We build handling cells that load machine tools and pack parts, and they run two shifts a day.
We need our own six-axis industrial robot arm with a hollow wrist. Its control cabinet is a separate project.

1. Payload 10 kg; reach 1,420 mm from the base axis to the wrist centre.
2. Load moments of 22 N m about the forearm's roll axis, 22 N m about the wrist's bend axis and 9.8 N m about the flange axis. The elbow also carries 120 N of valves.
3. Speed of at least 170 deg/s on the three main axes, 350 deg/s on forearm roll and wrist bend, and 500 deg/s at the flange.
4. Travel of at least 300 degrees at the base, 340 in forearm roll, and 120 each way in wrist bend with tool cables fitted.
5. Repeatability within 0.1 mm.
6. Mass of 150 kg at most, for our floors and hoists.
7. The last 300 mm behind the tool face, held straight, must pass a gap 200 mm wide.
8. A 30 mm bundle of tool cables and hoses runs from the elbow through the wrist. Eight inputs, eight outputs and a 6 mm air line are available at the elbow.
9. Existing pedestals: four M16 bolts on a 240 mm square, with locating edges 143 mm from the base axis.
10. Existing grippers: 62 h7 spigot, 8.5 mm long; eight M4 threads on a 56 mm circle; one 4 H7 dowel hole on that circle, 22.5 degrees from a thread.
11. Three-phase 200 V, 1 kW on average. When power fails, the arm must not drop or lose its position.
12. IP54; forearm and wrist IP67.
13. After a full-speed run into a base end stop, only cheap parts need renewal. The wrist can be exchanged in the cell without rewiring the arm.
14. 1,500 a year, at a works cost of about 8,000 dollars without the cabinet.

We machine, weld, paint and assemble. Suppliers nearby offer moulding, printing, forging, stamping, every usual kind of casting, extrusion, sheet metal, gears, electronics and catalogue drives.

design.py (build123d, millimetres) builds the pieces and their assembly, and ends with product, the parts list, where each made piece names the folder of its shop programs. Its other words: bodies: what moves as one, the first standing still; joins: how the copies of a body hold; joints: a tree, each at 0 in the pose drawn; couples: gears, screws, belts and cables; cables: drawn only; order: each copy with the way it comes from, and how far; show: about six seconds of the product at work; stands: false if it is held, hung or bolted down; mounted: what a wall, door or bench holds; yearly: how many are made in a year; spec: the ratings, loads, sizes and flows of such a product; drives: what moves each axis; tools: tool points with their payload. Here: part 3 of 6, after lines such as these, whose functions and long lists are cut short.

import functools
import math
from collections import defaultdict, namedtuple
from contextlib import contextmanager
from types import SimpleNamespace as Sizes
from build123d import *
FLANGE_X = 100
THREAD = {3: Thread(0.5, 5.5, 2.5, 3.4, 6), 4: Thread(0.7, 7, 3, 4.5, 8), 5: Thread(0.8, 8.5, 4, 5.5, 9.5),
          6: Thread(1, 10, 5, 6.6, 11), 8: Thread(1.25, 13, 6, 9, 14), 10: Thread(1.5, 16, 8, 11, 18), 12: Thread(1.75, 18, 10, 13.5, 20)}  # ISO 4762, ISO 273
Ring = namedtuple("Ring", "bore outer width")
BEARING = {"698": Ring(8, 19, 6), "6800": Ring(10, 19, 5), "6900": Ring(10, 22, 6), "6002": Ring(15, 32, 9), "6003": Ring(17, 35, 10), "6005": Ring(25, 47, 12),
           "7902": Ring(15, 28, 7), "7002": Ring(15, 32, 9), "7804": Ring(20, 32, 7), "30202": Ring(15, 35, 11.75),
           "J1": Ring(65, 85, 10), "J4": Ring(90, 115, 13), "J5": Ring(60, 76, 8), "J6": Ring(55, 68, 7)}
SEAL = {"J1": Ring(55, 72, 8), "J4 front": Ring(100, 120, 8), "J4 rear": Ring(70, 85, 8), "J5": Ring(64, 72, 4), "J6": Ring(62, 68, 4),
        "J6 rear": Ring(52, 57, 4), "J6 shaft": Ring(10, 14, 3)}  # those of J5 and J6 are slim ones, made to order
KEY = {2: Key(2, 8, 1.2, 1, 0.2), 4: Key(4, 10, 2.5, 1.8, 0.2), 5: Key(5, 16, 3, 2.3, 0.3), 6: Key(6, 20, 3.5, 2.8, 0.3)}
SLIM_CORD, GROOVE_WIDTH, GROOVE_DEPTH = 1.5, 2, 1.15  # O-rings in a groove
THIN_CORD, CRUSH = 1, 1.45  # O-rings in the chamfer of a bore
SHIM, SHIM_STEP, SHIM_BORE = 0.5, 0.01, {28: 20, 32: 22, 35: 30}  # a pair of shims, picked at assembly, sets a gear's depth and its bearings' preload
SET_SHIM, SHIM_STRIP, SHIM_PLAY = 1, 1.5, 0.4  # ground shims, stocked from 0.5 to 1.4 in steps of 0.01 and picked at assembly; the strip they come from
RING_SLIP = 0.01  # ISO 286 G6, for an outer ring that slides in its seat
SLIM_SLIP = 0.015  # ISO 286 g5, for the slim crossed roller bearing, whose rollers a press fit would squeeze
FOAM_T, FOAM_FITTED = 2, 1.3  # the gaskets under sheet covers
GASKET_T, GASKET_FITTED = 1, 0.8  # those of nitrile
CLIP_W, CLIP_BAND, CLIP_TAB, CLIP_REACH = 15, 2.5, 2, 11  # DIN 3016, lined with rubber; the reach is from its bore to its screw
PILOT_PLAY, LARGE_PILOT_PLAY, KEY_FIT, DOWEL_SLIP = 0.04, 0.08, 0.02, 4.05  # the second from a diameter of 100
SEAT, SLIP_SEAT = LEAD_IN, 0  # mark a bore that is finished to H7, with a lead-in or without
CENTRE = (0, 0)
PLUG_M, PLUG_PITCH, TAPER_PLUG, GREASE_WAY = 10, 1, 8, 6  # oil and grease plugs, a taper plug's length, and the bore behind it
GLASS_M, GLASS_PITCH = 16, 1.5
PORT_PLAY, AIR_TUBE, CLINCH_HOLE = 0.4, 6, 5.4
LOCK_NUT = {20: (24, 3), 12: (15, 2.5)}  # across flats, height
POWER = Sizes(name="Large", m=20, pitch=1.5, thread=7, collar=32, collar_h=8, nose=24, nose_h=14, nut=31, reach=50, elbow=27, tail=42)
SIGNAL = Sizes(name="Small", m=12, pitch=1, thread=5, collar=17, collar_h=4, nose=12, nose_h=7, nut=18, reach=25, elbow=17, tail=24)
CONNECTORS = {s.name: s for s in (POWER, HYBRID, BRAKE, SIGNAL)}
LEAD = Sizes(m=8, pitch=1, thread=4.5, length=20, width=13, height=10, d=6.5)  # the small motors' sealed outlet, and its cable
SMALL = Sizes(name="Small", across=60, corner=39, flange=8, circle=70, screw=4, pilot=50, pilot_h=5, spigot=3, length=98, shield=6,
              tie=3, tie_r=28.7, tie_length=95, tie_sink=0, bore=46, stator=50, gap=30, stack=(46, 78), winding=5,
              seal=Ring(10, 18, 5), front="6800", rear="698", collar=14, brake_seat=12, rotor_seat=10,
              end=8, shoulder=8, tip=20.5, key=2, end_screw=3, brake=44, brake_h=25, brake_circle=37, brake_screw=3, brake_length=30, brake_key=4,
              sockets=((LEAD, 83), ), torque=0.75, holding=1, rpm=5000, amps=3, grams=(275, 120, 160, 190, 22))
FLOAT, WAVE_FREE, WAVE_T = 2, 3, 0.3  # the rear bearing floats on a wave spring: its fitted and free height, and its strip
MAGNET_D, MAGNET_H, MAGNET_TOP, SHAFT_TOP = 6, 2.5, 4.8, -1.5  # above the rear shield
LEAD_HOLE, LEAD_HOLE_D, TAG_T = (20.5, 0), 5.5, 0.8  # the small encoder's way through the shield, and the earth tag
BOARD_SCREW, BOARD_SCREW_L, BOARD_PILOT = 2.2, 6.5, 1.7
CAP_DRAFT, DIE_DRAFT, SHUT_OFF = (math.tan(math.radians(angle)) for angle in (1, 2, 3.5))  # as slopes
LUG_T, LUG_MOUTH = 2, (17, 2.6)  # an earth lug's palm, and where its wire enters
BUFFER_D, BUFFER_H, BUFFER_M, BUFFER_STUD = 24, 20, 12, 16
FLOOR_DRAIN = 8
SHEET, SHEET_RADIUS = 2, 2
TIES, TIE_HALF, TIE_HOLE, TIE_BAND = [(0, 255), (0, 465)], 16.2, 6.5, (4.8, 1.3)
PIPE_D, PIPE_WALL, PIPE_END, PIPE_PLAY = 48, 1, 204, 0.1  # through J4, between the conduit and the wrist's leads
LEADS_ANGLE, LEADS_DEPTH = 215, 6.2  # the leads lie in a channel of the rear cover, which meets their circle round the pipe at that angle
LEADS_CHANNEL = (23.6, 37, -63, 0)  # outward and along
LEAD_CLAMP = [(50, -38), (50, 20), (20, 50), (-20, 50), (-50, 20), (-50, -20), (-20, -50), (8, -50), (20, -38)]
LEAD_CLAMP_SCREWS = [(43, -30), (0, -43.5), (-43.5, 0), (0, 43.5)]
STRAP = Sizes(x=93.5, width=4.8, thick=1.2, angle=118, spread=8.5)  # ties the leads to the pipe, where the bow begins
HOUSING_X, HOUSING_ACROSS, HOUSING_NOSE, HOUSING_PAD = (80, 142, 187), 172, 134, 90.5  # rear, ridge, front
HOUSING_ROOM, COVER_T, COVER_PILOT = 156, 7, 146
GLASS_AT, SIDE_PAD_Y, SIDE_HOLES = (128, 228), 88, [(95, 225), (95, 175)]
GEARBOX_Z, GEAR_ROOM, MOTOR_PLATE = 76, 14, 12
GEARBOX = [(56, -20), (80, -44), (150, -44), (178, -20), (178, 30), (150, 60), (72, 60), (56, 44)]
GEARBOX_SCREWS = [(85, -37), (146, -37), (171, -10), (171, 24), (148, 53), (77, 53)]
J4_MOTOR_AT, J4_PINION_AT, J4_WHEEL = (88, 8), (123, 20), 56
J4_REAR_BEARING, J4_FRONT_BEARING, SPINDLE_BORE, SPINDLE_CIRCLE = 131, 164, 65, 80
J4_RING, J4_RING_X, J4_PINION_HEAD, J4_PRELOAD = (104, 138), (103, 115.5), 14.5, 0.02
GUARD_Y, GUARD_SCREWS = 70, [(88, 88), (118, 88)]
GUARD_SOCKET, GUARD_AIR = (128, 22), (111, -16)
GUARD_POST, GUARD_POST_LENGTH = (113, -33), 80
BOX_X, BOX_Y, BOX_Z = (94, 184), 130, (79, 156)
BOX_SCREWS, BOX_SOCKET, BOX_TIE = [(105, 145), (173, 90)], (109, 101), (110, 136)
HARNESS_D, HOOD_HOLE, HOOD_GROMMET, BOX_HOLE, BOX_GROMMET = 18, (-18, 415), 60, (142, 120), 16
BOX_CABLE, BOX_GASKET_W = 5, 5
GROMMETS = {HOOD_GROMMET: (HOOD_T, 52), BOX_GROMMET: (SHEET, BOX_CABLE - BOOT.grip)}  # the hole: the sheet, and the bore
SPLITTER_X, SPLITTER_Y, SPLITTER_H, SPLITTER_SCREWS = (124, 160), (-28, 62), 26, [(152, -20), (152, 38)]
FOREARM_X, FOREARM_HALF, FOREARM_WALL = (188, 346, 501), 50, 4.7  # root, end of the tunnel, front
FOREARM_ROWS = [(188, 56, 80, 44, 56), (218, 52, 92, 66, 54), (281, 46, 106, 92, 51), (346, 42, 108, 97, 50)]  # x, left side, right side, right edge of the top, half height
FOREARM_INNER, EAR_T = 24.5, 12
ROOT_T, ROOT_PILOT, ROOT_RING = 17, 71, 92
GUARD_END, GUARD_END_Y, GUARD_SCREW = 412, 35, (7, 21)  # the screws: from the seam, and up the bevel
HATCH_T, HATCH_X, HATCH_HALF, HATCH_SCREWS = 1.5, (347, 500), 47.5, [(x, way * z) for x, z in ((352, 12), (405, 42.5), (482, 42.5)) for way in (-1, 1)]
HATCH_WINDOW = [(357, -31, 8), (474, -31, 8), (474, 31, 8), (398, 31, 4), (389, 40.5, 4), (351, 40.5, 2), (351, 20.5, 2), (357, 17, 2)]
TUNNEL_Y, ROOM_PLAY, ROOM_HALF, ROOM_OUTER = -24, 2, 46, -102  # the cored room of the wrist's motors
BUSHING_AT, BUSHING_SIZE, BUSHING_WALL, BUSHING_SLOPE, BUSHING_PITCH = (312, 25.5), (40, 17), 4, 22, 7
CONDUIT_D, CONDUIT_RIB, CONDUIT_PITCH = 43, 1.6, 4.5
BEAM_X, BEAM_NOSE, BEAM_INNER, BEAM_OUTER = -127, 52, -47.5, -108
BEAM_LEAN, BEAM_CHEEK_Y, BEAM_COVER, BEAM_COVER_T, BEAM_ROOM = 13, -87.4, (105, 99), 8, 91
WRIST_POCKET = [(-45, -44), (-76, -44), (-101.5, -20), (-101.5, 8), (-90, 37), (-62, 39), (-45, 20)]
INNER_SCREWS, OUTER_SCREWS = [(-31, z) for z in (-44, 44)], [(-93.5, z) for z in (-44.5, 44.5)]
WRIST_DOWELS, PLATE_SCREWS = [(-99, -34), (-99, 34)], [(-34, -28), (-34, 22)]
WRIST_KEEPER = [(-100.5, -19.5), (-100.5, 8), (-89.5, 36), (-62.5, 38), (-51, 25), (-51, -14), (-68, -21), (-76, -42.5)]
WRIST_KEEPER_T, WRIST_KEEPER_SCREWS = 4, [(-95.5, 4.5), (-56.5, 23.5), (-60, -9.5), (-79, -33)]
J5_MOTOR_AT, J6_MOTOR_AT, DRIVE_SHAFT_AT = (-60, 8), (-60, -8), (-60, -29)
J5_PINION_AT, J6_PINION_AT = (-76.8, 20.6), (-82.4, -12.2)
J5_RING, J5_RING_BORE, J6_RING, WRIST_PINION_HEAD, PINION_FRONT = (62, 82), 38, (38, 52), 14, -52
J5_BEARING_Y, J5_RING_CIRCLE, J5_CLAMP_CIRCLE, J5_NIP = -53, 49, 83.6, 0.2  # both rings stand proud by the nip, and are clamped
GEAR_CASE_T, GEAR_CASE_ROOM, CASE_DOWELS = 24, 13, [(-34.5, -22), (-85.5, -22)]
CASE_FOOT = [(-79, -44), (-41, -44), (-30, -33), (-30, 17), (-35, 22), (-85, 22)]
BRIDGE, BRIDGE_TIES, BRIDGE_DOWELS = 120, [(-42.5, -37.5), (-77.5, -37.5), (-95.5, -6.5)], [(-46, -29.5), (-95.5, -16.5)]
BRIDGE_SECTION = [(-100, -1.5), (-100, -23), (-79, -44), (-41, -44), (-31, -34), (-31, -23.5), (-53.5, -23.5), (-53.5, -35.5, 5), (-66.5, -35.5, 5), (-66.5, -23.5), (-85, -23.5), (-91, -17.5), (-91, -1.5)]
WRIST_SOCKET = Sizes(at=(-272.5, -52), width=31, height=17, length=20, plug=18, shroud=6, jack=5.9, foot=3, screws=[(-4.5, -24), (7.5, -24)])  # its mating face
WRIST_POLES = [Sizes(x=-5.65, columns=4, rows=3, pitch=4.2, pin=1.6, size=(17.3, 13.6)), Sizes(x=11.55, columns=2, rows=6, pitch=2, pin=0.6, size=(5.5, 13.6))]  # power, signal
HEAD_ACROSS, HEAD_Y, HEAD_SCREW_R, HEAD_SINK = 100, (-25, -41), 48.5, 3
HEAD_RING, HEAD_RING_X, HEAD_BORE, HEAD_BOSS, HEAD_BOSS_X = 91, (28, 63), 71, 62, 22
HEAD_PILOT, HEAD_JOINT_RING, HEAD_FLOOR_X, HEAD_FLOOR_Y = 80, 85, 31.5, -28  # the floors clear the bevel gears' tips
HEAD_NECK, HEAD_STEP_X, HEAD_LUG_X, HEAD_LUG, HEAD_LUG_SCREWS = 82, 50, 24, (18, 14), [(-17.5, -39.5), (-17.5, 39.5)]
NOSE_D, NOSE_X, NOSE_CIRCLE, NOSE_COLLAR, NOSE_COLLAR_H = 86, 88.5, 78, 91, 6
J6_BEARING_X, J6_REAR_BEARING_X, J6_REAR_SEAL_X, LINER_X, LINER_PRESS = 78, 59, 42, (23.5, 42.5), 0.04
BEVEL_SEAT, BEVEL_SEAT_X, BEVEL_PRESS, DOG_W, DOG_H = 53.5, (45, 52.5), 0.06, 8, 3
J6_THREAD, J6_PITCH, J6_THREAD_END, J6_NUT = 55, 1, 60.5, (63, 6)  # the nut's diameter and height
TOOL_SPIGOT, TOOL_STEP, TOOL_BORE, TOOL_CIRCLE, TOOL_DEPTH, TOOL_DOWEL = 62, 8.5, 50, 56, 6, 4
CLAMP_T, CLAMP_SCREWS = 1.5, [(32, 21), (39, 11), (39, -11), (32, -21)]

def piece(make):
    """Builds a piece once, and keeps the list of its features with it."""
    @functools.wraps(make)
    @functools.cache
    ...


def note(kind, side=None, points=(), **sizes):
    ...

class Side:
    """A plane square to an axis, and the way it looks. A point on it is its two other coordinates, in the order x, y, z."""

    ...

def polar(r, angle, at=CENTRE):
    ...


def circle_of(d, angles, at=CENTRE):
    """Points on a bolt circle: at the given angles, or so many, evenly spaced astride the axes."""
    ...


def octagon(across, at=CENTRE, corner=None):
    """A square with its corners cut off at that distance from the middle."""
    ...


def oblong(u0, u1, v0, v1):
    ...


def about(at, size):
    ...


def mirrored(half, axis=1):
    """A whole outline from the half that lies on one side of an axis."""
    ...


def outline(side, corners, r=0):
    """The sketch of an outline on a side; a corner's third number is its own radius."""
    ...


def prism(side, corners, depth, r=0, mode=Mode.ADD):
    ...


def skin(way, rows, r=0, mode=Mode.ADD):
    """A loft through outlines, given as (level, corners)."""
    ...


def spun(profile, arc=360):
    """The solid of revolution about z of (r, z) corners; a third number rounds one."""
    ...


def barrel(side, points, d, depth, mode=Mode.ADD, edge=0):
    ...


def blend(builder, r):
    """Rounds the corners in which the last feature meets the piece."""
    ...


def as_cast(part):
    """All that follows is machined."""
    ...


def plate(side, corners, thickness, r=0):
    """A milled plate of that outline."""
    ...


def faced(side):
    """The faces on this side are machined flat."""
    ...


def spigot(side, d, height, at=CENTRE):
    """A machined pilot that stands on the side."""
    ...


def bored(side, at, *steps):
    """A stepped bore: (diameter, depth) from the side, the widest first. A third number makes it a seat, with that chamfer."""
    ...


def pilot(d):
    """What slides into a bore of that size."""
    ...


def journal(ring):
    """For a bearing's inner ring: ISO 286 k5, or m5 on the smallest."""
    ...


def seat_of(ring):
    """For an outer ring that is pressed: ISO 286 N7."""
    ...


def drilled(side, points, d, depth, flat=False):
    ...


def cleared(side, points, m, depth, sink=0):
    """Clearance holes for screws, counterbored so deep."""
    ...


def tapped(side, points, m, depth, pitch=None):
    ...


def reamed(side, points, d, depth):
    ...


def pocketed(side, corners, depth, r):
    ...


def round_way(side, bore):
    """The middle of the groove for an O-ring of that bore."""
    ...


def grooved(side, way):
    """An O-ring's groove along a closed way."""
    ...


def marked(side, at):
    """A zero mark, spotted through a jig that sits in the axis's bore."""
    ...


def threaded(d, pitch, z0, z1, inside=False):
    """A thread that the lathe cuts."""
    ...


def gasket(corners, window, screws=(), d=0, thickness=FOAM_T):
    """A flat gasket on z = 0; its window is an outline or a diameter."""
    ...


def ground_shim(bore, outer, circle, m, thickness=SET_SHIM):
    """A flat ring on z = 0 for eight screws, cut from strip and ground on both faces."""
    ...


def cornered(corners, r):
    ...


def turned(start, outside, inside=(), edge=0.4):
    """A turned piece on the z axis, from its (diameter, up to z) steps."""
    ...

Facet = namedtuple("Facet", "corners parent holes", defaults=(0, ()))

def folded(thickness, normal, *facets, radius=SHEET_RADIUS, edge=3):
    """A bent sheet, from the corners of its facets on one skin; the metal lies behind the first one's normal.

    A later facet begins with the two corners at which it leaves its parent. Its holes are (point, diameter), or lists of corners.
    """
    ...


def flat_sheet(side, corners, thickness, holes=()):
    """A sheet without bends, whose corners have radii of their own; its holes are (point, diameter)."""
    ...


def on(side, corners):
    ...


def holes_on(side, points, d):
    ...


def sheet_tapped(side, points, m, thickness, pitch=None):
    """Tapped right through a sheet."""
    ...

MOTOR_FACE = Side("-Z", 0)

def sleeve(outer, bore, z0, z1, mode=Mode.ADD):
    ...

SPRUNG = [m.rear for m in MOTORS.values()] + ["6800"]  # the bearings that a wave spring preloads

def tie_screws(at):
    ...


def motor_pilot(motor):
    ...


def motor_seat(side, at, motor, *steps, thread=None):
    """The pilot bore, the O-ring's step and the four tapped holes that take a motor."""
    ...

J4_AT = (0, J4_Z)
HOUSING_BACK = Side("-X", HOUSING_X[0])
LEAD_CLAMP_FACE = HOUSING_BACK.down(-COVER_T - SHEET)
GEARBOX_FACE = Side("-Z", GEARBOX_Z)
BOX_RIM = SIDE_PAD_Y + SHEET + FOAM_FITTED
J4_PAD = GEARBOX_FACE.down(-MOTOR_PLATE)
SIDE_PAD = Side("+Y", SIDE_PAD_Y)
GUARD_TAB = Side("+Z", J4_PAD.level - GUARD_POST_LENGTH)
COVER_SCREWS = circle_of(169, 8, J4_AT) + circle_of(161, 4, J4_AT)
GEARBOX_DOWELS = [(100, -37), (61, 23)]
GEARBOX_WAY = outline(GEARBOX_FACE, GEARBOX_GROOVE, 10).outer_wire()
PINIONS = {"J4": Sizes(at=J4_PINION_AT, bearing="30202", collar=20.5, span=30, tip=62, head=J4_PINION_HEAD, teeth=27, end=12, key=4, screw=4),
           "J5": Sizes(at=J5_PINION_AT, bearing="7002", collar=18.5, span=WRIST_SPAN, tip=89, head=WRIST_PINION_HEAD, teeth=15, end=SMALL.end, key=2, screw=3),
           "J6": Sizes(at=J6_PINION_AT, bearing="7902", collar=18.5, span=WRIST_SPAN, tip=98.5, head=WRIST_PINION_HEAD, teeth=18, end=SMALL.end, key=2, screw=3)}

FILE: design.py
def in_channel(points):
    """Points on the rear cover, from how far they lie outward of J4 and along the leads' channel."""
    return [polar(along, LEADS_ANGLE - 90, polar(out, LEADS_ANGLE, J4_AT)) for out, along in points]


@piece
def make_rear_cover():
    """Closes the J4 oil room. The conduit's pipe passes its bore; the wrist motors' leads enter by the channel."""
    outer, inner, seal = HOUSING_BACK.down(-COVER_T), HOUSING_BACK.back(), SEAL["J4 rear"]
    with BuildPart() as cover:
        skin("+X", [(inner.level - x, octagon(HOUSING_ACROSS - 2 * x * DIE_DRAFT, J4_AT)) for x in (0, COVER_T)], r=8)
        spigot(inner, pilot(COVER_PILOT), 4, J4_AT)
        spigot(inner.down(-4), seal.outer + 12, 7, J4_AT)
        as_cast(cover.part)
        for side in (outer, inner, inner.down(-4), inner.down(-11)):
            faced(side)
        bored(inner.down(-11), J4_AT, (seal.outer, seal.width, SEAT), (seal.bore + 4, 12))
        bored(outer, J4_AT, (seal.bore + 4, COVER_T))
        pocketed(outer, in_channel(oblong(*LEADS_CHANNEL)), LEADS_DEPTH, r=4)
        tapped(outer, in_channel(LEAD_CLAMP_SCREWS), 4, 7.2)
        cleared(outer, COVER_SCREWS, 5, COVER_T)
    return cover.part


@piece
def make_lead_clamp():
    """Presses the wrist's two leads into the rear cover's channel. The conduit's pipe is TIG-welded into it from behind"""
    face = LEAD_CLAMP_FACE
    with BuildPart() as clamp:
        folded(SHEET, face.normal, Facet(on(face, in_channel(LEAD_CLAMP)), holes=[*holes_on(face, in_channel(LEAD_CLAMP_SCREWS), THREAD[4].clear), *holes_on(face, [J4_AT], PIPE_D + PIPE_PLAY)]))
    return clamp.part


@piece
def make_conduit_pipe():
    """The conduit's rear end slides in it, by up to 95 as J5 swings, and stays clear of the wrist's leads, which lie round it"""
    with BuildPart() as pipe:
        sleeve(PIPE_D, PIPE_D - 2 * PIPE_WALL, LEAD_CLAMP_FACE.level, PIPE_END)
    return pipe.part


@piece
def make_j4_motor_plate():
    """Closes the spur pair's room and carries the J4 motor"""
    with BuildPart() as lid:
        plate(J4_PAD, GEARBOX, MOTOR_PLATE, r=8)
        motor_seat(J4_PAD, J4_MOTOR_AT, SMALL, (22, MOTOR_PLATE))
        cleared(J4_PAD, GEARBOX_SCREWS, 4, MOTOR_PLATE, sink=4.5)
        tapped(J4_PAD, SPLITTER_SCREWS + [GUARD_POST], 4, 7.2)
        grooved(GEARBOX_FACE.back(), GEARBOX_WAY)
        drilled(GEARBOX_FACE.back(), [J4_PINION_AT], 18, 4, flat=True)
        reamed(GEARBOX_FACE.back(), GEARBOX_DOWELS, DOWEL_SLIP, 7)
    return lid.part


@piece
def make_j4_spindle():
    """The hollow shaft on which the forearm turns"""
    ring, root = BEARING["J4"], FOREARM_X[0]
    with BuildPart() as spindle:
        turned(HOUSING_X[0] + 1, [(SEAL["J4 rear"].bore, J4_REAR_BEARING + SET_SHIM), (journal(ring), J4_FRONT_BEARING + ring.width), (SEAL["J4 front"].bore, root), (pilot(ROOT_PILOT), root + 3)],
               [(SPINDLE_BORE, root + 3)], edge=0.6)
        cleared(Side("+Z", root), circle_of(SPINDLE_CIRCLE, 8), 5, root - J4_REAR_BEARING)
    return spindle.part


@piece
def make_j4_shim():
    """Lies on the spindle's step. It is picked thinner, by the bearings' preload, than the step's measured depth below the rear inner ring"""
    return ground_shim(SEAL["J4 rear"].bore, BEARING["J4"].bore - 2 * SHIM_PLAY, SPINDLE_CIRCLE, 5, SET_SHIM - J4_PRELOAD)


@piece
def make_j4_depth_shim():
    """Lies under the ring gear, on the rear inner ring and the J4 shim: a thicker one draws the gear off its pinion"""
    return ground_shim(SEAL["J4 rear"].bore, BEARING["J4"].bore + 6, SPINDLE_CIRCLE, 5)


@piece
def make_motor_guard():
    """Shields the J4 motor, and carries the gripper's socket and air port."""
    wall, right, tab = Side("+Y", GUARD_Y), -40, GUARD_TAB
    knee, brow = (124, -10), (166, 44)
    with BuildPart() as guard:
        folded(SHEET, wall.normal,
               Facet(on(wall, [(51, -76), (knee[0], -76), knee, brow, (146, 48), (101, 48), (101, 78), (127, 78), (127, 97), (79, 97), (79, 78), (85, 78), (85, 48), (51, 48), (51, 30), (61, 30), (61, 23), (51, 23)]),
                     holes=[*holes_on(wall, GUARD_SCREWS, THREAD[5].clear), *holes_on(wall, [(84, 27)], 6), *holes_on(wall, [(57, 14), (57, 5)], 3),
                            *holes_on(wall, [GUARD_SOCKET], POWER.m + PORT_PLAY), *holes_on(wall, [GUARD_AIR], SIGNAL.m + PORT_PLAY)]),
               Facet([(knee[0], y, z) for y, z in ((GUARD_Y, -76), (GUARD_Y, tab.level), (right, tab.level), (right, -76))]),
               Facet(on(tab, [(knee[0], right), (knee[0], right + 14), (106, right + 14), (106, right)]), 1, holes_on(tab, [GUARD_POST], THREAD[4].clear)))
    return guard.part


@piece
def make_junction_bracket():
    """Hangs on the housing's side and carries the junction box."""
    wall, (rear, front), (low, high) = SIDE_PAD.down(-SHEET), BOX_X, BOX_Z
    with BuildPart() as bracket:
        folded(SHEET, wall.normal,
               Facet(on(wall, [(86, 234), (105, 234), (107, 214), (front, high + 1), (front, low), (rear, low), (rear, high), (103, high), (103, 166), (86, 166)]),
                     holes=[*holes_on(wall, SIDE_HOLES, THREAD[6].clear), *holes_on(wall, [BOX_HOLE], BOX_GROMMET), *holes_on(wall, BOX_SCREWS, CLINCH_HOLE)]))
    return bracket.part


@piece
def make_junction_box():
    """Its two end walls are TIG-welded on all round, and the seams dressed."""
    lid, ends = Side("+Y", BOX_Y), (BOX_X[0] + SHEET, BOX_X[1] - SHEET)
    with BuildPart() as box:
        folded(SHEET, lid.normal, Facet(on(lid, oblong(*ends, *BOX_Z)), holes=holes_on(lid, BOX_SCREWS, THREAD[4].clear)),
               *(Facet([(x, BOX_Y, z) for x in ends] + [(x, BOX_RIM, z) for x in ends[::-1]]) for z in BOX_Z), edge=0)
    return box.part


def box_wall(side, holes=()):
    (low, high), r = BOX_Z, SHEET + SHEET_RADIUS
    with BuildPart() as wall:
        flat_sheet(side, [(BOX_RIM, low), (BOX_Y, low, r), (BOX_Y, high, r), (BOX_RIM, high)], SHEET, holes)
    return wall.part


@piece
def make_box_socket_wall():
    side = Side("-X", BOX_X[0])
    return box_wall(side, holes_on(side, [BOX_SOCKET], POWER.m + PORT_PLAY) + holes_on(side, tie_screws(BOX_TIE), CLINCH_HOLE))


@piece
def make_box_end_wall():
    return box_wall(Side("+X", BOX_X[1]))


@piece
def make_box_gasket():
    """Under the junction box's rim"""
    (rear, front), (low, high), w = BOX_X, BOX_Z, BOX_GASKET_W
    return gasket(cornered(oblong(rear, front, low, high), 1), cornered(oblong(rear + w, front - w, low + w, high - w), 3))


# ================================================================ forearm
FOREARM_ROOT = Side("-X", FOREARM_X[0])
FOREARM_FRONT = Side("+X", FOREARM_X[2])
HATCH_FACE, TUNNEL_WALL = Side("+Y", -FOREARM_INNER), Side("+Y", TUNNEL_Y)
HATCH_TOP = HATCH_FACE.down(-FOAM_FITTED - HATCH_T)
BEAM_SECTION = mirrored([(-FOREARM_INNER, FOREARM_HALF, 3), (-97, FOREARM_HALF, 5), (BEAM_OUTER, 24, 30)])


def motor_room():
    """The outline round both wrist motors' flanges, with room for what a core strays."""
    (y, z), half, cut = J5_MOTOR_AT, SMALL.across / 2 + ROOM_PLAY, (SMALL.corner + ROOM_PLAY) * math.sqrt(2)
    return mirrored([(y + half, z + cut - half), (y + cut - ROOM_HALF + z, ROOM_HALF), (y - cut + ROOM_HALF - z, ROOM_HALF), (ROOM_OUTER, z + cut + ROOM_OUTER - y)])


def tunnel_half(left, inset=0, half=FOREARM_HALF):
    return [(left - inset, 24 - inset / 3), (left - 21 - 1.6 * (half - FOREARM_HALF) - inset / 2, half - inset)]


def guard_line(k, way):
    """The conduit guard's lower (k = 0) or upper fold, above or below the axis."""
    ends = (FOREARM_X[1] + 0.6, FOREARM_ROWS[-1][1]), (GUARD_END, GUARD_END_Y)
    return [Vector(x, tunnel_half(left)[k][0], way * tunnel_half(left)[k][1]) for x, left in ends]


def guard_ear(way):
    """The seat under the guard's bevel, about its screw."""
    (corner, end), (top, _) = guard_line(0, way), guard_line(1, way)
    along, across = (end - corner).normalized(), (top - corner).normalized()
    return Side("+Z", -SHEET, Plane(corner + along * GUARD_SCREW[0] + across * GUARD_SCREW[1], x_dir=along, z_dir=across.cross(along) * way).location)


GUARD_EARS = [guard_ear(1), guard_ear(-1)]


@piece
def make_forearm():
    root, mouth, front = FOREARM_X
    wall = FOREARM_WALL
    with BuildPart() as forearm:
        skin("+X", [(x, mirrored([*tunnel_half(left, half=half), (-edge, half, 5), (-right, 24, 30)])) for x, left, right, edge, half in FOREARM_ROWS], r=12)
        prism(FOREARM_FRONT, BEAM_SECTION, front - mouth)
        for way in (1, -1):
            flute = lambda y, z: [(y, way * z, 5), (y, way * 70), (-130, way * 70), (-130, way * z)]  # lets the key reach the wrist's outer screws
            skin("+X", [(262, flute(-92, 52)), (330, flute(-88.5, 39.5)), (front - EAR_T, flute(-88.5, 39.5))], mode=Mode.SUBTRACT)
            blend(forearm, 4)
        skin("+X", [(x, mirrored([*tunnel_half(left, wall), (TUNNEL_Y, FOREARM_HALF - wall, 2)])) for x, left in ((root + ROOT_T, 50), (218, 50), (281, 46), (mouth - 8, 42.5))], r=5, mode=Mode.SUBTRACT)
        prism(Side("+X", mouth + 1), mirrored([(37.5, 22), (22, 39.5), (TUNNEL_Y, 39.5, 2)]), 10, r=5, mode=Mode.SUBTRACT)
        for side in GUARD_EARS:
            prism(side, oblong(-14, 7, -6, 6), 6.5, r=3)
        rear_room = lambda inner, outer, edge: mirrored([(inner, 38), (inner - 8, FOREARM_HALF - wall), (edge, FOREARM_HALF - wall), (outer, 22)])  # it begins clear of the bore
        skin("+X", [(root + ROOT_T, rear_room(-38, -79, -54)), (218, rear_room(-29, -87, -66)), (281, motor_room()), (front + 1, motor_room())], r=3, mode=Mode.SUBTRACT)
        prism(TUNNEL_WALL.down(-1), about(BUSHING_AT, BUSHING_SIZE), 8, r=6, mode=Mode.SUBTRACT)  # the leads' way to the motors
        prism(HATCH_FACE.down(-1), HATCH_WINDOW, 12, mode=Mode.SUBTRACT)
        as_cast(forearm.part)
        faced(FOREARM_ROOT)
        faced(FOREARM_FRONT)
        bored(FOREARM_ROOT, CENTRE, (ROOT_PILOT, 3.5, CRUSH), (SPINDLE_BORE, ROOT_T + 2))
        grooved(FOREARM_ROOT, round_way(FOREARM_ROOT, ROOT_RING))
        tapped(FOREARM_ROOT, circle_of(SPINDLE_CIRCLE, 8), 5, 11.5)  # blind, between two O-rings: the screws come from the oil room
        tapped(FOREARM_FRONT, INNER_SCREWS, 5, 12.5)
        cleared(FOREARM_FRONT, OUTER_SCREWS, 5, EAR_T)
        reamed(FOREARM_FRONT, WRIST_DOWELS, DOWEL_SLIP, 7)
        tapped(HATCH_FACE, HATCH_SCREWS, 4, 6.4)
        marked(Side("+Z", FOREARM_ROWS[0][4] - 0.2), (root + 4, 0))
        for side in GUARD_EARS:
            tapped(side, [CENTRE], 4, 8)
    return forearm.part


@piece
def make_motor_hatch():
    """Gives access to the wrist's plug, which is drawn before the wrist comes off."""
    with BuildPart() as hatch:
        folded(HATCH_T, HATCH_TOP.normal, Facet(on(HATCH_TOP, oblong(*HATCH_X, -HATCH_HALF, HATCH_HALF)), holes=holes_on(HATCH_TOP, HATCH_SCREWS, THREAD[4].clear)))
    return hatch.part


@piece
def make_hatch_gasket():
    """Under the motor hatch"""
    return gasket(cornered(oblong(*HATCH_X, -HATCH_HALF, HATCH_HALF), 3), HATCH_WINDOW, HATCH_SCREWS, THREAD[4].clear)


@piece
def make_conduit_guard():
    rim = lambda way: [(p.X, -FOREARM_INNER + 0.5, p.Z) for p in guard_line(1, way)[::-1]]
    rear, front = guard_line(0, 1)
    with BuildPart() as guard:
        folded(SHEET, Vector(0, 0, 1).cross(front - rear), Facet(guard_line(0, 1) + guard_line(0, -1)[::-1]),
               *(Facet(guard_line(0, way) + guard_line(1, way)[::-1], holes=holes_on(ear.down(-SHEET), [CENTRE], THREAD[4].clear)) for way, ear in zip((1, -1), GUARD_EARS)),
               *(Facet(guard_line(1, way) + rim(way), k) for k, way in ((1, 1), (2, -1))), radius=4)
    return guard.part


# ================================================================ wrist
BEAM_BACK = Side("-X", BEAM_X)
WRIST_PAD = BEAM_BACK.down(-MOTOR_PLATE)
BEAM_FACE = Side("+Y", BEAM_INNER)

BEAM_CHEEK = Side("-Y", 0, Pos(0, BEAM_CHEEK_Y, 0) * Rot(0, 0, BEAM_LEAN))
COVER_FACE = BEAM_CHEEK.down(-GASKET_FITTED - BEAM_COVER_T)
WRIST_WAY = outline(BEAM_BACK, WRIST_POCKET, 9).outer_wire().offset_2d(3)
J5_SEAT = Side("-Y", J5_BEARING_Y - BEARING["J5"].width)
J5_RING_SEAT = J5_SEAT.down(-SET_SHIM)
J5_FLOOR, PINION_FLOOR = J5_SEAT.down(J5_NIP), BEAM_BACK.down(GEAR_ROOM - SHIM)
CHEEK_SCREWS = mirrored(mirrored([(48, 19), (20, 46)], 0))
CHEEK_GLASS, CHEEK_PLUGS = (0, 29), [CENTRE, (0, -29)]
CASE_FRONT = Side("+X", WRIST_PAD.level - BRIDGE)
CASE_BACK = CASE_FRONT.back(GEAR_CASE_T)
J6_PAD = CASE_BACK.down(-MOTOR_PLATE)
CASE_TOP = Side("+Z", CASE_FOOT[-1][1])
SOCKET_SCREWS = [(WRIST_SOCKET.at[0] + x, WRIST_SOCKET.at[1] + y) for x, y in WRIST_SOCKET.screws]
HEAD_FACE = Side("+Y", HEAD_Y[0])
HEAD_JOINT = Side("-Y", HEAD_Y[1])
HEAD_FRONT = Side("+X", HEAD_RING_X[1])
HEAD_BACK, HEAD_LUG_FACE = Side("-X", HEAD_BOSS_X), Side("-X", HEAD_LUG_X)
HEAD_SCREWS = circle_of(2 * HEAD_SCREW_R, [67.5 + 45 * k for k in range(6)])


@piece
def make_wrist_beam():
    half, ring, seal = FOREARM_HALF, BEARING["J5"], SEAL["J5"]
    with BuildPart() as beam:
        prism(BEAM_BACK, [(BEAM_INNER, *c[1:]) if c[0] > BEAM_INNER else c for c in BEAM_SECTION], BEAM_NOSE - BEAM_X)
        prism(Side("+Y", 0), mirrored([(BEAM_X - 1, half + 1), (21, half + 1), (BEAM_NOSE - 0.5, 21, 8)]), 120, mode=Mode.INTERSECT)
        prism(BEAM_CHEEK.back(), oblong(-60, 70, -60, 60), 40, mode=Mode.SUBTRACT)
        for way in (1, -1):  # the scoops beside the pinions' bearings
            scoop = lambda y: [(-108, -40), (-102, y), (-74, y), (-26, -46), (-26, -40)]
            skin("+Z", [(way * 27, scoop(-47)), (way * 40, scoop(-67)), (way * (half + 1), scoop(-69))], r=2, mode=Mode.SUBTRACT)
            blend(beam, 1.5)
        prism(BEAM_BACK, BEAM_SECTION, 12)
        prism(BEAM_BACK, mirrored([(-40, half - 1, 3), (-60, half - 1)]), 18)
        as_cast(beam.part)
        for side in (BEAM_BACK, BEAM_CHEEK, BEAM_FACE):
            faced(side)
        bored(Side("-Y", BEAM_OUTER), CENTRE, (BEAM_ROOM, J5_FLOOR.level - BEAM_OUTER))
        bored(J5_FLOOR, CENTRE, (ring.outer, ring.width - J5_NIP, SEAT), (seal.outer - 1, ring.width + 3))
        bored(BEAM_FACE, CENTRE, (seal.outer, seal.width, SEAT))
        tapped(J5_FLOOR, circle_of(J5_CLAMP_CIRCLE, 8), 3, 7)
        tapped(BEAM_CHEEK, CHEEK_SCREWS, 3, 6)
        pocketed(BEAM_BACK, WRIST_POCKET, GEAR_ROOM - SHIM, r=9)
        for p in (PINIONS["J5"], PINIONS["J6"]):
            bored(PINION_FLOOR, p.at, (BEARING[p.bearing].outer + RING_SLIP, p.span + 2 * SHIM, SLIP_SEAT))
            drilled(Side("-X", PINION_FRONT + SHIM), [p.at], 17, 20 - SHIM, flat=True)
        tapped(PINION_FLOOR, WRIST_KEEPER_SCREWS, 4, 9.2)
        cleared(BEAM_BACK, INNER_SCREWS, 5, 12)
        cleared(BEAM_BACK, PLATE_SCREWS, 4, 12)
        marked(Side("+Z", half), (0, BEAM_INNER - 3))
        tapped(BEAM_BACK, OUTER_SCREWS, 5, 12.5)
        reamed(BEAM_BACK, WRIST_DOWELS, 4, 6)
    return beam.part


@piece
def make_wrist_keeper():
    """Holds the bearings of both pinions in their bores, against the thrust of the teeth"""
    top = PINION_FLOOR.down(-WRIST_KEEPER_T)
    with BuildPart() as lid:
        folded(WRIST_KEEPER_T, top.normal, Facet(on(top, WRIST_KEEPER), holes=[*holes_on(top, [J5_PINION_AT, J6_PINION_AT], 16), *holes_on(top, [J5_MOTOR_AT], 11.5)]), edge=8)
        cleared(top, WRIST_KEEPER_SCREWS, 4, WRIST_KEEPER_T)
    return lid.part


@piece
def make_beam_cover():
    """Closes the wrist's oil room"""
    face, (long, high) = COVER_FACE, BEAM_COVER
    with BuildPart() as cover:
        folded(BEAM_COVER_T, face.normal, Facet(on(face, [(x * long, z * high) for x, z in octagon(1)])), edge=6)
        cleared(face, CHEEK_SCREWS, 3, BEAM_COVER_T)
        sheet_tapped(face, CHEEK_PLUGS, PLUG_M, BEAM_COVER_T, PLUG_PITCH)
        sheet_tapped(face, [CHEEK_GLASS], GLASS_M, BEAM_COVER_T, GLASS_PITCH)
    return cover.part


@piece
def make_beam_gasket():
    """A ring with a notch at each of the cover's screws"""
    notch = [(2.2, -3, 1), (-1.8, -1.9, 1.6), (-1.8, 1.9, 1.6), (2.2, 3, 1)]  # outward, sideways and radius, from the screw
    corners = [(*polar(v, angle + 90, polar(u, angle, at)), r) for at in CHEEK_SCREWS for angle in [math.degrees(math.atan2(at[1], at[0]))] for u, v, r in notch]
    return gasket(corners, BEAM_ROOM - 1, thickness=GASKET_T)


@piece
def make_wrist_plate():
    """Carries the J5 motor and the bridge. It is screwed to the beam; two dowels run through it into the forearm, on which it is set in sealant."""
    ring, seal, front = BEARING["6800"], SEAL["J6 shaft"], BEAM_BACK.back()
    with BuildPart() as lid:
        plate(WRIST_PAD, BEAM_SECTION, MOTOR_PLATE)
        motor_seat(WRIST_PAD, J5_MOTOR_AT, SMALL, (22, MOTOR_PLATE), thread=7.1)
        cleared(WRIST_PAD, INNER_SCREWS + OUTER_SCREWS, 5, MOTOR_PLATE)
        bored(WRIST_PAD, DRIVE_SHAFT_AT, (seal.outer, seal.width + 0.5, SEAT))
        bored(front, DRIVE_SHAFT_AT, (seat_of(ring), MOTOR_PLATE - seal.width, SEAT))
        grooved(front, WRIST_WAY)
        for d, depth in ((11, 0.6), (7, 2)):  # for the washers and heads of the pinions' screws, and no deeper: a screw of the motor ends behind one
            drilled(front, [J5_PINION_AT, J6_PINION_AT], d, depth, flat=True)
        reamed(front, WRIST_DOWELS, DOWEL_SLIP, MOTOR_PLATE + 1)
        tapped(front, PLATE_SCREWS, 4, 7.2)
        tapped(WRIST_PAD, BRIDGE_TIES, 4, 7.2)
        reamed(WRIST_PAD, BRIDGE_DOWELS, DOWEL_SLIP, 6)
    return lid.part


@piece
def make_motor_bridge():
    """A length of extrusion under the J5 motor: it holds the J6 gear case in line, and leads the J6 motor's heat to the wrist"""
    front, rear = WRIST_PAD.back(), CASE_FRONT.back()
    with BuildPart() as bridge:
        prism(front, BRIDGE_SECTION, BRIDGE, r=1.5)
        barrel(front, BRIDGE_TIES, THREAD[4].clear + 0.2, BRIDGE, Mode.SUBTRACT)
        as_cast(bridge.part)  # as extruded
        for side in (front, rear):
            faced(side)
            reamed(side, BRIDGE_DOWELS, 4, 7)
    return bridge.part


@piece
def make_j6_gear_case():
    """Holds the first spur pair of J6, packed with grease, behind the J5 motor. The drive shaft's rear bearing floats in it on a wave spring"""
    ring, (y, z) = BEARING["6800"], DRIVE_SHAFT_AT
    with BuildPart() as case:
        plate(CASE_BACK, CASE_FOOT + BRIDGE_SECTION[:2], GEAR_CASE_T, r=4)
        pocketed(CASE_BACK, oblong(y - 13.6, y + 13.6, z - 13.4, J6_MOTOR_AT[1] + 14), GEAR_CASE_ROOM, r=13.4)
        bored(CASE_BACK.down(GEAR_CASE_ROOM), DRIVE_SHAFT_AT, (ring.outer + RING_SLIP, 1 + ring.width + FLOAT, SEAT), (15, GEAR_CASE_T - GEAR_CASE_ROOM))
        cleared(CASE_BACK, BRIDGE_TIES, 4, GEAR_CASE_T)
        reamed(CASE_FRONT, BRIDGE_DOWELS, DOWEL_SLIP, 5.5)
        tapped(CASE_TOP, SOCKET_SCREWS, 3, 6)
        tapped(CASE_BACK, circle_of(SMALL.circle, 4, J6_MOTOR_AT), SMALL.screw, 12)
        reamed(CASE_BACK, CASE_DOWELS, 4, 7)
    return case.part


@piece
def make_j6_motor_plate():
    """Closes the J6 gear case and carries the J6 motor"""
    with BuildPart() as lid:
        plate(J6_PAD, CASE_FOOT + [(-90, 17), (-90, -33)], MOTOR_PLATE, r=4)
        bored(J6_PAD, J6_MOTOR_AT, *motor_pilot(SMALL), (26, MOTOR_PLATE))  # the motor's pinion passes it
        cleared(J6_PAD, circle_of(SMALL.circle, 4, J6_MOTOR_AT), SMALL.screw, MOTOR_PLATE)
        drilled(CASE_BACK.back(), [DRIVE_SHAFT_AT], 11, 3, flat=True)
        drilled(CASE_BACK.back(), BRIDGE_TIES[:2], THREAD[4].sink, 4.5, flat=True)
        reamed(CASE_BACK.back(), CASE_DOWELS, DOWEL_SLIP, 6)
    return lid.part


@piece
def make_j5_hub():
    """Carries the wrist head in the J5 bearing; z = 0 is its joint with the head."""
    ring, idler = BEARING["J5"], BEARING["7804"]
    level = lambda y: HEAD_Y[1] - y
    flange, seat, end, tip = level(BEAM_INNER) - 1, level(J5_BEARING_Y), level(J5_SEAT.level), level(J5_RING_SEAT.level) + 2
    with BuildPart() as hub:
        turned(-2, [(pilot(HEAD_PILOT), 0), (108, flange), (SEAL["J5"].bore, seat), (ring.bore - SLIM_SLIP, end - J5_NIP), (pilot(J5_RING_BORE), tip)],
               [(seat_of(idler), idler.width - 2), (idler.outer - 4, tip - idler.width), (seat_of(idler), tip)])
        prism(Side("+Z", tip + 1), octagon(HEAD_ACROSS), tip + 4, r=5, mode=Mode.INTERSECT)
        note("contour", MOTOR_FACE, outline=outline(MOTOR_FACE, octagon(HEAD_ACROSS), 5), thickness=flange)
        tapped(MOTOR_FACE, HEAD_SCREWS, 4, flange + 1.4)
        tapped(Side("+Z", end - J5_NIP), circle_of(J5_RING_CIRCLE, 8), 4, 9)
        marked(Side("+Y", HEAD_ACROSS / 2), (0, flange / 2))
    return hub.part


@piece
def make_j5_depth_shim():
    """Lies between the ring gear and the bearing's inner ring, which the gear clamps through it: a thicker one brings the gear nearer to its pinion"""
    return ground_shim(J5_RING_BORE, SEAL["J5"].bore, J5_RING_CIRCLE, 4)


@piece
def make_j5_clamp_ring():
    """Holds the outer ring of the J5 bearing"""
    with BuildPart() as ring:
        turned(0, [(BEAM_ROOM - 1, 3)], [(BEARING["J5"].outer - 5, 3)], edge=0.3)
        cleared(Side("+Z", 3), circle_of(J5_CLAMP_CIRCLE, 8), 3, 3)
    return ring.part


@piece
def make_wrist_head():
    back, front = HEAD_RING_X
    half = HEAD_ACROSS / 2
    with BuildPart() as head:
        skin("+X", [(back, octagon(HEAD_NECK - 5)), (back + 3, octagon(HEAD_NECK)), (HEAD_STEP_X - 3, octagon(HEAD_NECK + 1)), (HEAD_STEP_X, octagon(HEAD_RING)), (front, octagon(HEAD_RING))], r=8)
        prism(HEAD_BACK, oblong(10, HEAD_RING / 2 - 0.5, -25, 25), 32, r=6)  # the pad for the conduit's clamp
        barrel(HEAD_BACK, [CENTRE], HEAD_BOSS, 8)
        for at in HEAD_LUG_SCREWS:  # lugs for the user's cable clamps
            prism(HEAD_LUG_FACE, about(at, HEAD_LUG), HEAD_STEP_X + 2 - HEAD_LUG_X, r=4)
        prism(HEAD_FACE, mirrored([(-half, 20.7), (-20.7, half), (26, half), (front - 4, 30)]), HEAD_Y[0] - HEAD_Y[1], r=5)
        prism(HEAD_JOINT.back(), oblong(-60, half + 1, -60, 60), 10, mode=Mode.SUBTRACT)
        as_cast(head.part)
        for side in (HEAD_JOINT, HEAD_FRONT):
            faced(side)
        bored(HEAD_JOINT, CENTRE, (HEAD_PILOT, HEAD_FLOOR_Y - HEAD_Y[1], SEAT))
        grooved(HEAD_JOINT, round_way(HEAD_JOINT, HEAD_JOINT_RING))
        bored(HEAD_FRONT, CENTRE, (HEAD_BORE, front - HEAD_FLOOR_X, CRUSH), (SEAL["J6 rear"].bore, front - LINER_X[0], SEAT), (TOOL_BORE, front - HEAD_BOSS_X))
        cleared(HEAD_JOINT, HEAD_SCREWS, 4, HEAD_Y[0] - HEAD_Y[1])
        drilled(HEAD_FACE, HEAD_SCREWS, THREAD[4].sink, HEAD_SINK, flat=True)
        tapped(HEAD_FRONT, circle_of(NOSE_CIRCLE, 8), 3, 7)
        tapped(HEAD_BACK, CLAMP_SCREWS, 3, 7)
        drilled(HEAD_LUG_FACE, HEAD_LUG_SCREWS, THREAD[5].sink, HEAD_SINK, flat=True)
        tapped(HEAD_LUG_FACE.down(HEAD_SINK), HEAD_LUG_SCREWS, 5, 11.5)
    return head.part


@piece
def make_head_liner():
    """Pressed into the head with sealant: it keeps the oil out of the hollow, and the lip of the rear J6 seal runs on it"""
    with BuildPart() as liner:
        turned(LINER_X[0], [(SEAL["J6 rear"].bore + LINER_PRESS, LINER_X[1])], [(TOOL_BORE, LINER_X[1])], edge=0.3)
    return liner.part


@piece
def make_j6_lock_nut():
    """Holds the tool flange in its bearings and sets their preload; it is turned by a pin spanner, and locked with thread lock"""
    (d, height), top = J6_NUT, J6_REAR_BEARING_X
    with BuildPart() as nut:
        turned(top - height, [(d, top - 1), (J6_THREAD + 4, top)], [(J6_THREAD, top)], edge=0.3)
        threaded(J6_THREAD, J6_PITCH, top - height, top, inside=True)
        for way, sign in (("+X", 1), ("-X", -1)):
            drilled(Side(way, sign * d / 2), [(0, top - 1 - (height - 1) / 2)], 2.5, 2)
    return nut.part


@piece
def make_nose_ring():
    """The black ring that carries the J6 bearings; z is measured from the wrist's centre."""
    ring, back, front = BEARING["J6"], HEAD_RING_X[1], FLANGE_X - TOOL_STEP
    with BuildPart() as nose:
        turned(back - 4, [(HEAD_BORE - PILOT_PLAY, back + SET_SHIM), (NOSE_COLLAR, back + NOSE_COLLAR_H), (NOSE_D, NOSE_X), (HEAD_BORE, front)],
               [(seat_of(ring), back - 4 + ring.width), (ring.outer - 4, J6_BEARING_X), (seat_of(ring), front)], edge=0.3)
        cleared(Side("+Z", NOSE_X), circle_of(NOSE_CIRCLE, 8), 3, NOSE_X - back, sink=5.5)
        marked(Side("+Z", NOSE_X), (0, NOSE_CIRCLE / 2))  # meets the flange's dowel hole
    return nose.part


@piece
def make_j6_depth_shim():
    """Lies under the nose ring, and sets the flange's bevel gear to its idler's apex"""
    return ground_shim(HEAD_BORE, NOSE_COLLAR - 1, NOSE_CIRCLE, 3)


@piece
def make_tool_flange():
    face, ring, (end, shoulder) = Side("+Z", FLANGE_X), BEARING["J6"], BEVEL_SEAT_X
    with BuildPart() as flange:
        turned(end, [(BEVEL_SEAT, shoulder), (J6_THREAD, J6_THREAD_END), (journal(ring), J6_BEARING_X + ring.width), (TOOL_SPIGOT, FLANGE_X)], [(TOOL_BORE, FLANGE_X)], edge=0.3)
        threaded(J6_THREAD, J6_PITCH, shoulder, J6_THREAD_END)
        pocketed(Side("-Z", end), about(CENTRE, (BEVEL_SEAT + DOG_W + 1, DOG_W)), DOG_H, r=DOG_W / 2 - 0.2)  # for the bevel gear's two dogs
        tapped(face, circle_of(TOOL_CIRCLE, 8), 4, TOOL_DEPTH)
        reamed(face, [(0, TOOL_CIRCLE / 2)], TOOL_DOWEL, TOOL_DEPTH)
    return flange.part


@piece
def make_conduit_clamp():
    """Its hollow edge lies in a groove of the conduit."""
    face = HEAD_BACK.down(-CLAMP_T)
    with BuildPart() as clamp:
        folded(CLAMP_T, face.normal, Facet(on(face, mirrored([(44, 13), (35, 26), (-8, 26)])),
                                           holes=[*holes_on(face, [CENTRE], CONDUIT_D - 2 * CONDUIT_RIB), *holes_on(face, CLAMP_SCREWS, THREAD[3].clear)]), edge=2)
    return clamp.part


# ================================================================ bought parts
def hexagon(across):
    return circle_of(across / math.cos(math.radians(30)), [60 * k for k in range(6)])


def shank(m, length):
    return [(0, -length), (m / 2 - 0.1 * m, -length), (m / 2, 0.1 * m - length), (m / 2, 0)]


def headed(profile, top, key, depth):
    """A turned body with a hexagon socket in its top."""
    with BuildPart() as part:
        add(spun(profile))
        prism(Side("+Z", top), hexagon(key), depth, mode=Mode.SUBTRACT)
    return part.part


@functools.cache
def cap_screw(m, length):
    r = THREAD[m].head / 2
    return headed(shank(m, length) + [(r, 0), (r, 0.9 * m), (r - 0.1 * m, m), (0, m)], m, THREAD[m].key, 0.55 * m)


@functools.cache
def button_screw(m, length, washer=0):
    """ISO 7380; with a captive washer of that diameter."""
    r, lift = 0.95 * m, 0.25 * m * bool(washer)
    top, skirt = lift + 0.55 * m, [(washer / 2, 0), (washer / 2, lift), (r, lift)] if washer else [(r, 0)]
    return headed(shank(m, length) + skirt + [(r, lift + 0.1 * m), (0.75 * m, lift + 0.38 * m), (0.42 * m, top), (0, top)], top, 0.62 * m, 0.33 * m)


@functools.cache
def board_screw():
    return headed(shank(BOARD_SCREW, BOARD_SCREW_L) + [(2.1, 0), (2.1, 1.1), (1.4, 1.8), (0, 1.8)], 1.8, 1.5, 1)


@functools.cache
def screw_plug(m):
    """DIN 908"""
    pitch, length, collar, socket = {PLUG_M: (PLUG_PITCH, 8, 14, 5), GLASS_M: (GLASS_PITCH, 12, 21, 7.5)}[m]
    r, neck, tip = m / 2, m / 2 - 0.8 * pitch, 0.7 * pitch
    return headed([(0, -length), (r - tip, -length), (r, tip - length), (r, -1.5 * pitch), (neck, -1.5 * pitch), (neck, 0),
                   (collar / 2, 0), (collar / 2, 2.5), (collar / 2 - 0.5, 3), (0, 3)], 3, m / 2, socket)


@functools.cache
def pin(d, length):
    return spun([(0, 0), (0.4 * d, 0), (d / 2, 0.1 * d), (d / 2, length - 0.1 * d), (0.4 * d, length), (0, length)])


@functools.cache
def magnet():
    return spun(oblong(0, MAGNET_D / 2, 0, MAGNET_H))


@functools.cache
def parallel_key(width):
    with BuildPart() as key:
        with BuildSketch():
            SlotOverall(KEY[width].length, width)
        extrude(amount=width)
        chamfer(key.faces().sort_by(Axis.Z)[0].edges() + key.faces().sort_by(Axis.Z)[-1].edges(), KEY[width].edge)
    return key.part


@functools.cache
def bearing_ring(name, inner):
    """In the bearings that carry thrust or preload the rolling elements are drawn as a ridge on the inner ring"""
    bore, outer, width = BEARING[name]
    r, room, mid, edge = bore / 2, (outer - bore) / 2, width / 2, 0.3
    low, high, ball = r + 0.32 * room, r + 0.7 * room, min(0.27 * room, 0.3 * width)
    ridge = lambda gap: [(low + gap, mid - ball - gap), ((low + high) / 2 + ball + gap, mid - ball - gap, 0.9 * ball),
                         ((low + high) / 2 + ball + gap, mid + ball + gap, 0.9 * ball), (low + gap, mid + ball + gap)] * (name[0] in "J37" or name in SPRUNG)
    if inner:
        return spun([(r + edge, 0), (low, 0), *ridge(0), (low, width), (r + edge, width), (r, width - edge), (r, edge)])
    return spun([(outer / 2 - edge, width), (outer / 2, width - edge), (outer / 2, edge), (outer / 2 - edge, 0), (high, 0), (high, 0.2), (low + 0.15, 0.2),
                 *ridge(0.15), (low + 0.15, width - 0.2), (high, width - 0.2), (high, width)])


@functools.cache
def lip_seal(size):
    """Its open side, with the sprung lip, looks towards +z."""
    r, room, w = size.bore / 2, (size.outer - size.bore) / 2, size.width
    section = [(0.93, 0), (1, 0.1), (1, 0.9), (0.93, 1), (0.72, 1), (0.72, 0.28), (0.34, 0.28), (0.36, 0.9), (0.2, 0.95), (0, 0.72), (0.18, 0.28), (0.2, 0)]
    return spun([(r + a * room, b * w) for a, b in section])


@functools.cache
def o_ring(bore, cord):
    return Solid.make_torus((bore + cord) / 2, cord / 2)


def laid_o_ring(way):
    """As it lies along a groove that isn't round."""
    return Solid.sweep(Face(Wire.make_circle(SLIM_CORD / 2, Plane(way @ 0, z_dir=way % 0))), way)


@functools.cache
def flat_ring(ring):
    return spun(oblong(ring.bore / 2, ring.outer / 2, 0, ring.width))


def shim(outer):
    return flat_ring(Ring(SHIM_BORE[outer] + 0.05, outer - 0.1, SHIM))


@functools.cache
def wave_spring(bearing):
    """Three waves, as fitted behind that bearing's outer ring."""
    outer = BEARING[bearing].outer
    wave = lambda d, lift: Edge.make_spline([Vector(*polar(d / 2, 10 * k), lift + (FLOAT - WAVE_T) * (1 + math.cos(math.radians(30 * k))) / 2) for k in range(36)], periodic=True)
    rims = [wave(d, lift) for d, lift in ((outer - 5, 0), (outer - 0.5, 0), (outer - 0.5, WAVE_T), (outer - 5, WAVE_T))]
    return Solid(Shell([Face.make_surface_from_curves(a, b) for a, b in zip(rims, rims[1:] + rims[:1])])).fix()


@functools.cache
def taper_plug():
    """DIN 906; its taper is left out"""
    return headed(shank(PLUG_M, TAPER_PLUG) + [(0, 0)], 0, 5, 4)


@functools.cache
def harness_clip(d):
    """Its screw is at the origin and its loop towards -x."""
    centre, side = [(-d / 2 - CLIP_REACH, d / 2 + CLIP_BAND)], Side("+Y", CLIP_W / 2)
    with BuildPart() as clip:
        barrel(side, centre, d + 2 * CLIP_BAND - 0.2, CLIP_W)
        prism(Side("+Z", CLIP_TAB), oblong(centre[0][0], 7, -6, 6), CLIP_TAB, r=2)
        barrel(side, centre, d, CLIP_W, Mode.SUBTRACT)
        barrel(Side("+Z", CLIP_TAB), [CENTRE], THREAD[5].clear, CLIP_TAB, Mode.SUBTRACT)
    return clip.part


@functools.cache
def lead_bushing():
    """Sits in a wall that lies under z = 0; the wrist's two leads pass it at a slant."""
    lip = [side + 4 for side in BUSHING_SIZE]
    with BuildPart() as bushing:
        prism(Side("+Z", 0), about(CENTRE, BUSHING_SIZE), BUSHING_WALL, r=6)
        for level in (1.5, -BUSHING_WALL):
            prism(Side("+Z", level), about(CENTRE, lip), 1.5, r=8)
        slant = Side("+X", 40, Pos(0, 0, -BUSHING_WALL / 2) * Rot(0, BUSHING_SLOPE, 0))
        barrel(slant, [(way * BUSHING_PITCH / 2, 0) for way in (-1, 1)], LEAD.d, 80, Mode.SUBTRACT)
    return bushing.part


@functools.cache
def wrist_connector(plug):
    """It stands on z = 0 and mates at y = 0. A jack screw between its power and its signal poles holds the plug; the socket's screws pass a foot behind it."""
    s, face = WRIST_SOCKET, Side("+Y", 0)
    with BuildPart() as half:
        prism(Side("+Z", s.height), oblong(-s.width / 2, s.width / 2, *((0, s.plug) if plug else (-s.length, 0))), s.height - 0.5 * plug, r=1)
        for f in WRIST_POLES:
            poles = [(f.x + (i - (f.columns - 1) / 2) * f.pitch, s.height / 2 + (k - (f.rows - 1) / 2) * f.pitch) for i in range(f.columns) for k in range(f.rows)]
            prism(face, about((f.x, s.height / 2), [side - 0.2 * plug for side in f.size]), s.shroud, r=1, mode=Mode.ADD if plug else Mode.SUBTRACT)
            barrel(face.back(s.shroud), poles, f.pin, s.shroud - 1, Mode.SUBTRACT if plug else Mode.ADD)
        barrel(Side("+Y", s.plug * plug), [(s.jack, s.height / 2)], *((THREAD[3].clear, s.plug) if plug else (3, 9)), Mode.SUBTRACT)
        if not plug:
            (left, y), (right, _) = s.screws
            prism(Side("+Z", s.foot), oblong(left - 4, right + 4, y - 4, 2 - s.length), s.foot, r=1)
            barrel(Side("+Z", s.foot), s.screws, THREAD[3].clear, s.foot, Mode.SUBTRACT)
    return half.part

@functools.cache
def lead_strap():
    """Drawn round the pipe and the two leads, with its head opposite them."""
    s, r = STRAP, PIPE_D / 2
    leads = [polar(r + LEAD.d / 2, way * s.spread) for way in (-1, 1)]
    with BuildPart() as strap:
        with BuildSketch():
            for by, mode in ((s.thick, Mode.ADD), (0, Mode.SUBTRACT)):
                wide = math.degrees(math.acos((r - LEAD.d / 2) / (r + LEAD.d / 2))) + s.spread  # where it leaves the pipe
                ends = [(polar(r + by, way * wide), polar(LEAD.d / 2 + by, way * wide, at), polar(LEAD.d / 2 + by, way * wide / 2, at), polar(LEAD.d / 2 + by, 0, at)) for way, at in zip((-1, 1), leads)]
                with BuildLine():
                    ThreePointArc(ends[0][0], (-r - by, 0), ends[1][0])
                    Line(ends[0][3], ends[1][3])
                    for end in ends:
                        Line(*end[:2])
                        ThreePointArc(*end[1:])
                make_face(mode=mode)
            with Locations((-r - 3, 0)):
                Rectangle(5, 7)
        extrude(amount=s.width / 2, both=True)
    return strap.part


@functools.cache
def drain_plug():
    """Snaps into a sheet that lies under z = 0; the labyrinth in it is left out"""
    r = FLOOR_DRAIN / 2
    return spun([(0, 1.5), (r + 2.5, 1.5, 1), (r + 2.5, 0), (r, 0), (r, -SHEET), (r + 0.5, -SHEET), (r - 1, -SHEET - 2.5), (r - 2, -SHEET - 2.5), (r - 2, 0), (0, 0)])


@functools.cache
def earth_tag():
    with BuildPart() as tag:
        prism(Side("+Z", TAG_T), oblong(-3, 6, -3, 3), TAG_T, r=2.5)
        barrel(Side("+X", 10), [(0, 1.5)], 2.8, 5.5)
        barrel(Side("+Z", TAG_T), [CENTRE], THREAD[3].clear, TAG_T, Mode.SUBTRACT)
    return tag.part


@functools.cache
def lock_nut(m):
    across, height = LOCK_NUT[m]
    with BuildPart() as nut:
        prism(Side("+Z", height), hexagon(across), height)
        barrel(Side("+Z", height), [CENTRE], m, height, Mode.SUBTRACT)
    return nut.part


@functools.cache
def clinch_nut():
    return spun([(2, -0.9), (CLINCH_HOLE / 2, -0.9), (CLINCH_HOLE / 2, 0), (3.95, 0), (3.95, 2), (2, 2)])


@functools.cache
def cable_tie():
    """Drawn round the harness; its barb snaps into a sheet that lies under z = 0."""
    (width, thick), r = TIE_BAND, TIE_HOLE / 2
    loop = lambda by: mirrored([(5 + by / 2, thick - by, 6 + by), (TIE_HALF + by, thick + 6 - by / 2, 2 + by), (TIE_HALF + by, thick + 14 + by / 2, 2 + by),
                                (7 + by / 2, thick + HARNESS_D + by, 6 + by)], 0)
    with BuildPart() as tie:
        prism(Side("+Y", width / 2), loop(thick), width)
        prism(Side("+Y", width / 2), loop(0), width, mode=Mode.SUBTRACT)
        add(spun([(0, 1), (r + 2, 1), (r + 2, 0), (r, 0), (r, -SHEET), (r + 0.5, -SHEET), (r - 1.2, -SHEET - 2.5), (0, -SHEET - 2.5)]))
        prism(Side("+Z", -0.5), about(CENTRE, (1.6, 2 * r + 2)), SHEET + 2.5, mode=Mode.SUBTRACT)
    return tie.part


@functools.cache
def cable_lug():
    with BuildPart() as lug:
        prism(Side("+Z", LUG_T), oblong(-4.5, 9, -4.5, 4.5), LUG_T, r=3)
        barrel(Side("+X", LUG_MOUTH[0]), [(0, LUG_MOUTH[1])], 5, 10)
        barrel(Side("+Z", LUG_T), [CENTRE], THREAD[4].clear, LUG_T, Mode.SUBTRACT)
    return lug.part


@functools.cache
def fuse_holder():
    with BuildPart() as holder:
        prism(Side("+Z", LUG_T), oblong(-5, 10, -5, 5), LUG_T, r=2)
        prism(Side("+Z", 12), oblong(6, 34, -5, 5), 12, r=2)
        barrel(Side("+Z", LUG_T), [CENTRE], THREAD[4].clear, LUG_T, Mode.SUBTRACT)
    return holder.part


@functools.cache
def blanking_plug():
    return spun([(0, -14), (AIR_TUBE / 2, -14, 0.5), (AIR_TUBE / 2, 0), (4, 0), (4, 2, 0.5), (0, 2)])


@functools.cache
def grommet(hole):
    """The sheet lies under z = 0."""
    r, low, bore = hole / 2, -GROMMETS[hole][0], GROMMETS[hole][1] / 2
    return spun([(bore, 2.5, 1.5), (r + 3, 2.5, 1.5), (r + 3, 0), (r, 0), (r, low), (r + 1, low), (r - 0.5, low - 2.5), (bore, low - 2.5, 1.5)])


@functools.cache
def eye_bolt():
    """DIN 580 M10"""
    with BuildPart() as eye:
        add(spun(shank(10, 17) + [(12.5, 0), (12.5, 3.6), (3, 8), (0, 8)]))
        with Locations(Location((0, 0, 22.5), (90, 0, 0))):
            Torus(17.5, 5)
    return eye.part


@functools.cache
def buffer():
    return headed(shank(BUFFER_M, BUFFER_STUD) + [(BUFFER_D / 2, 0), (BUFFER_D / 2, BUFFER_H, 2), (0, BUFFER_H)], BUFFER_H, 8, 6)


@functools.cache
def sight_glass():
    return spun(shank(GLASS_M, 8) + [(10.5, 0), (10.5, 3, 1), (8.5, 3), (8.5, 1), (0, 1)])


@functools.cache
def glass_reflector():
    with BuildPart() as star:
        barrel(Side("+Z", 2.5), [CENTRE], 15, 1.5)
        barrel(Side("+Z", 2.5), circle_of(17, 5), 5.5, 1.5, Mode.SUBTRACT)
    return star.part


@functools.cache
def standoff(length, stud):
    """A hexagon of 7 with an M4 stud at its foot and a thread in its top."""
    with BuildPart() as post:
        prism(Side("+Z", length), hexagon(7), length)
        add(spun(shank(4, stud) + [(0, 0)]))
        barrel(Side("+Z", length), [CENTRE], 4, min(12, length - 4), Mode.SUBTRACT)
    return post.part


@functools.cache
def motor_socket(name):
    s = CONNECTORS[name]
    with BuildPart() as socket:
        prism(Side("+Z", s.collar_h), about(CENTRE, (s.collar, s.collar)) if s is POWER else hexagon(s.collar - 2), s.collar_h, r=s.collar / 10)
        add(spun(shank(s.m, s.thread) + [(s.nose / 2, 0.5), (s.nose / 2, s.collar_h + s.nose_h), (0, s.collar_h + s.nose_h)]))
    return socket.part
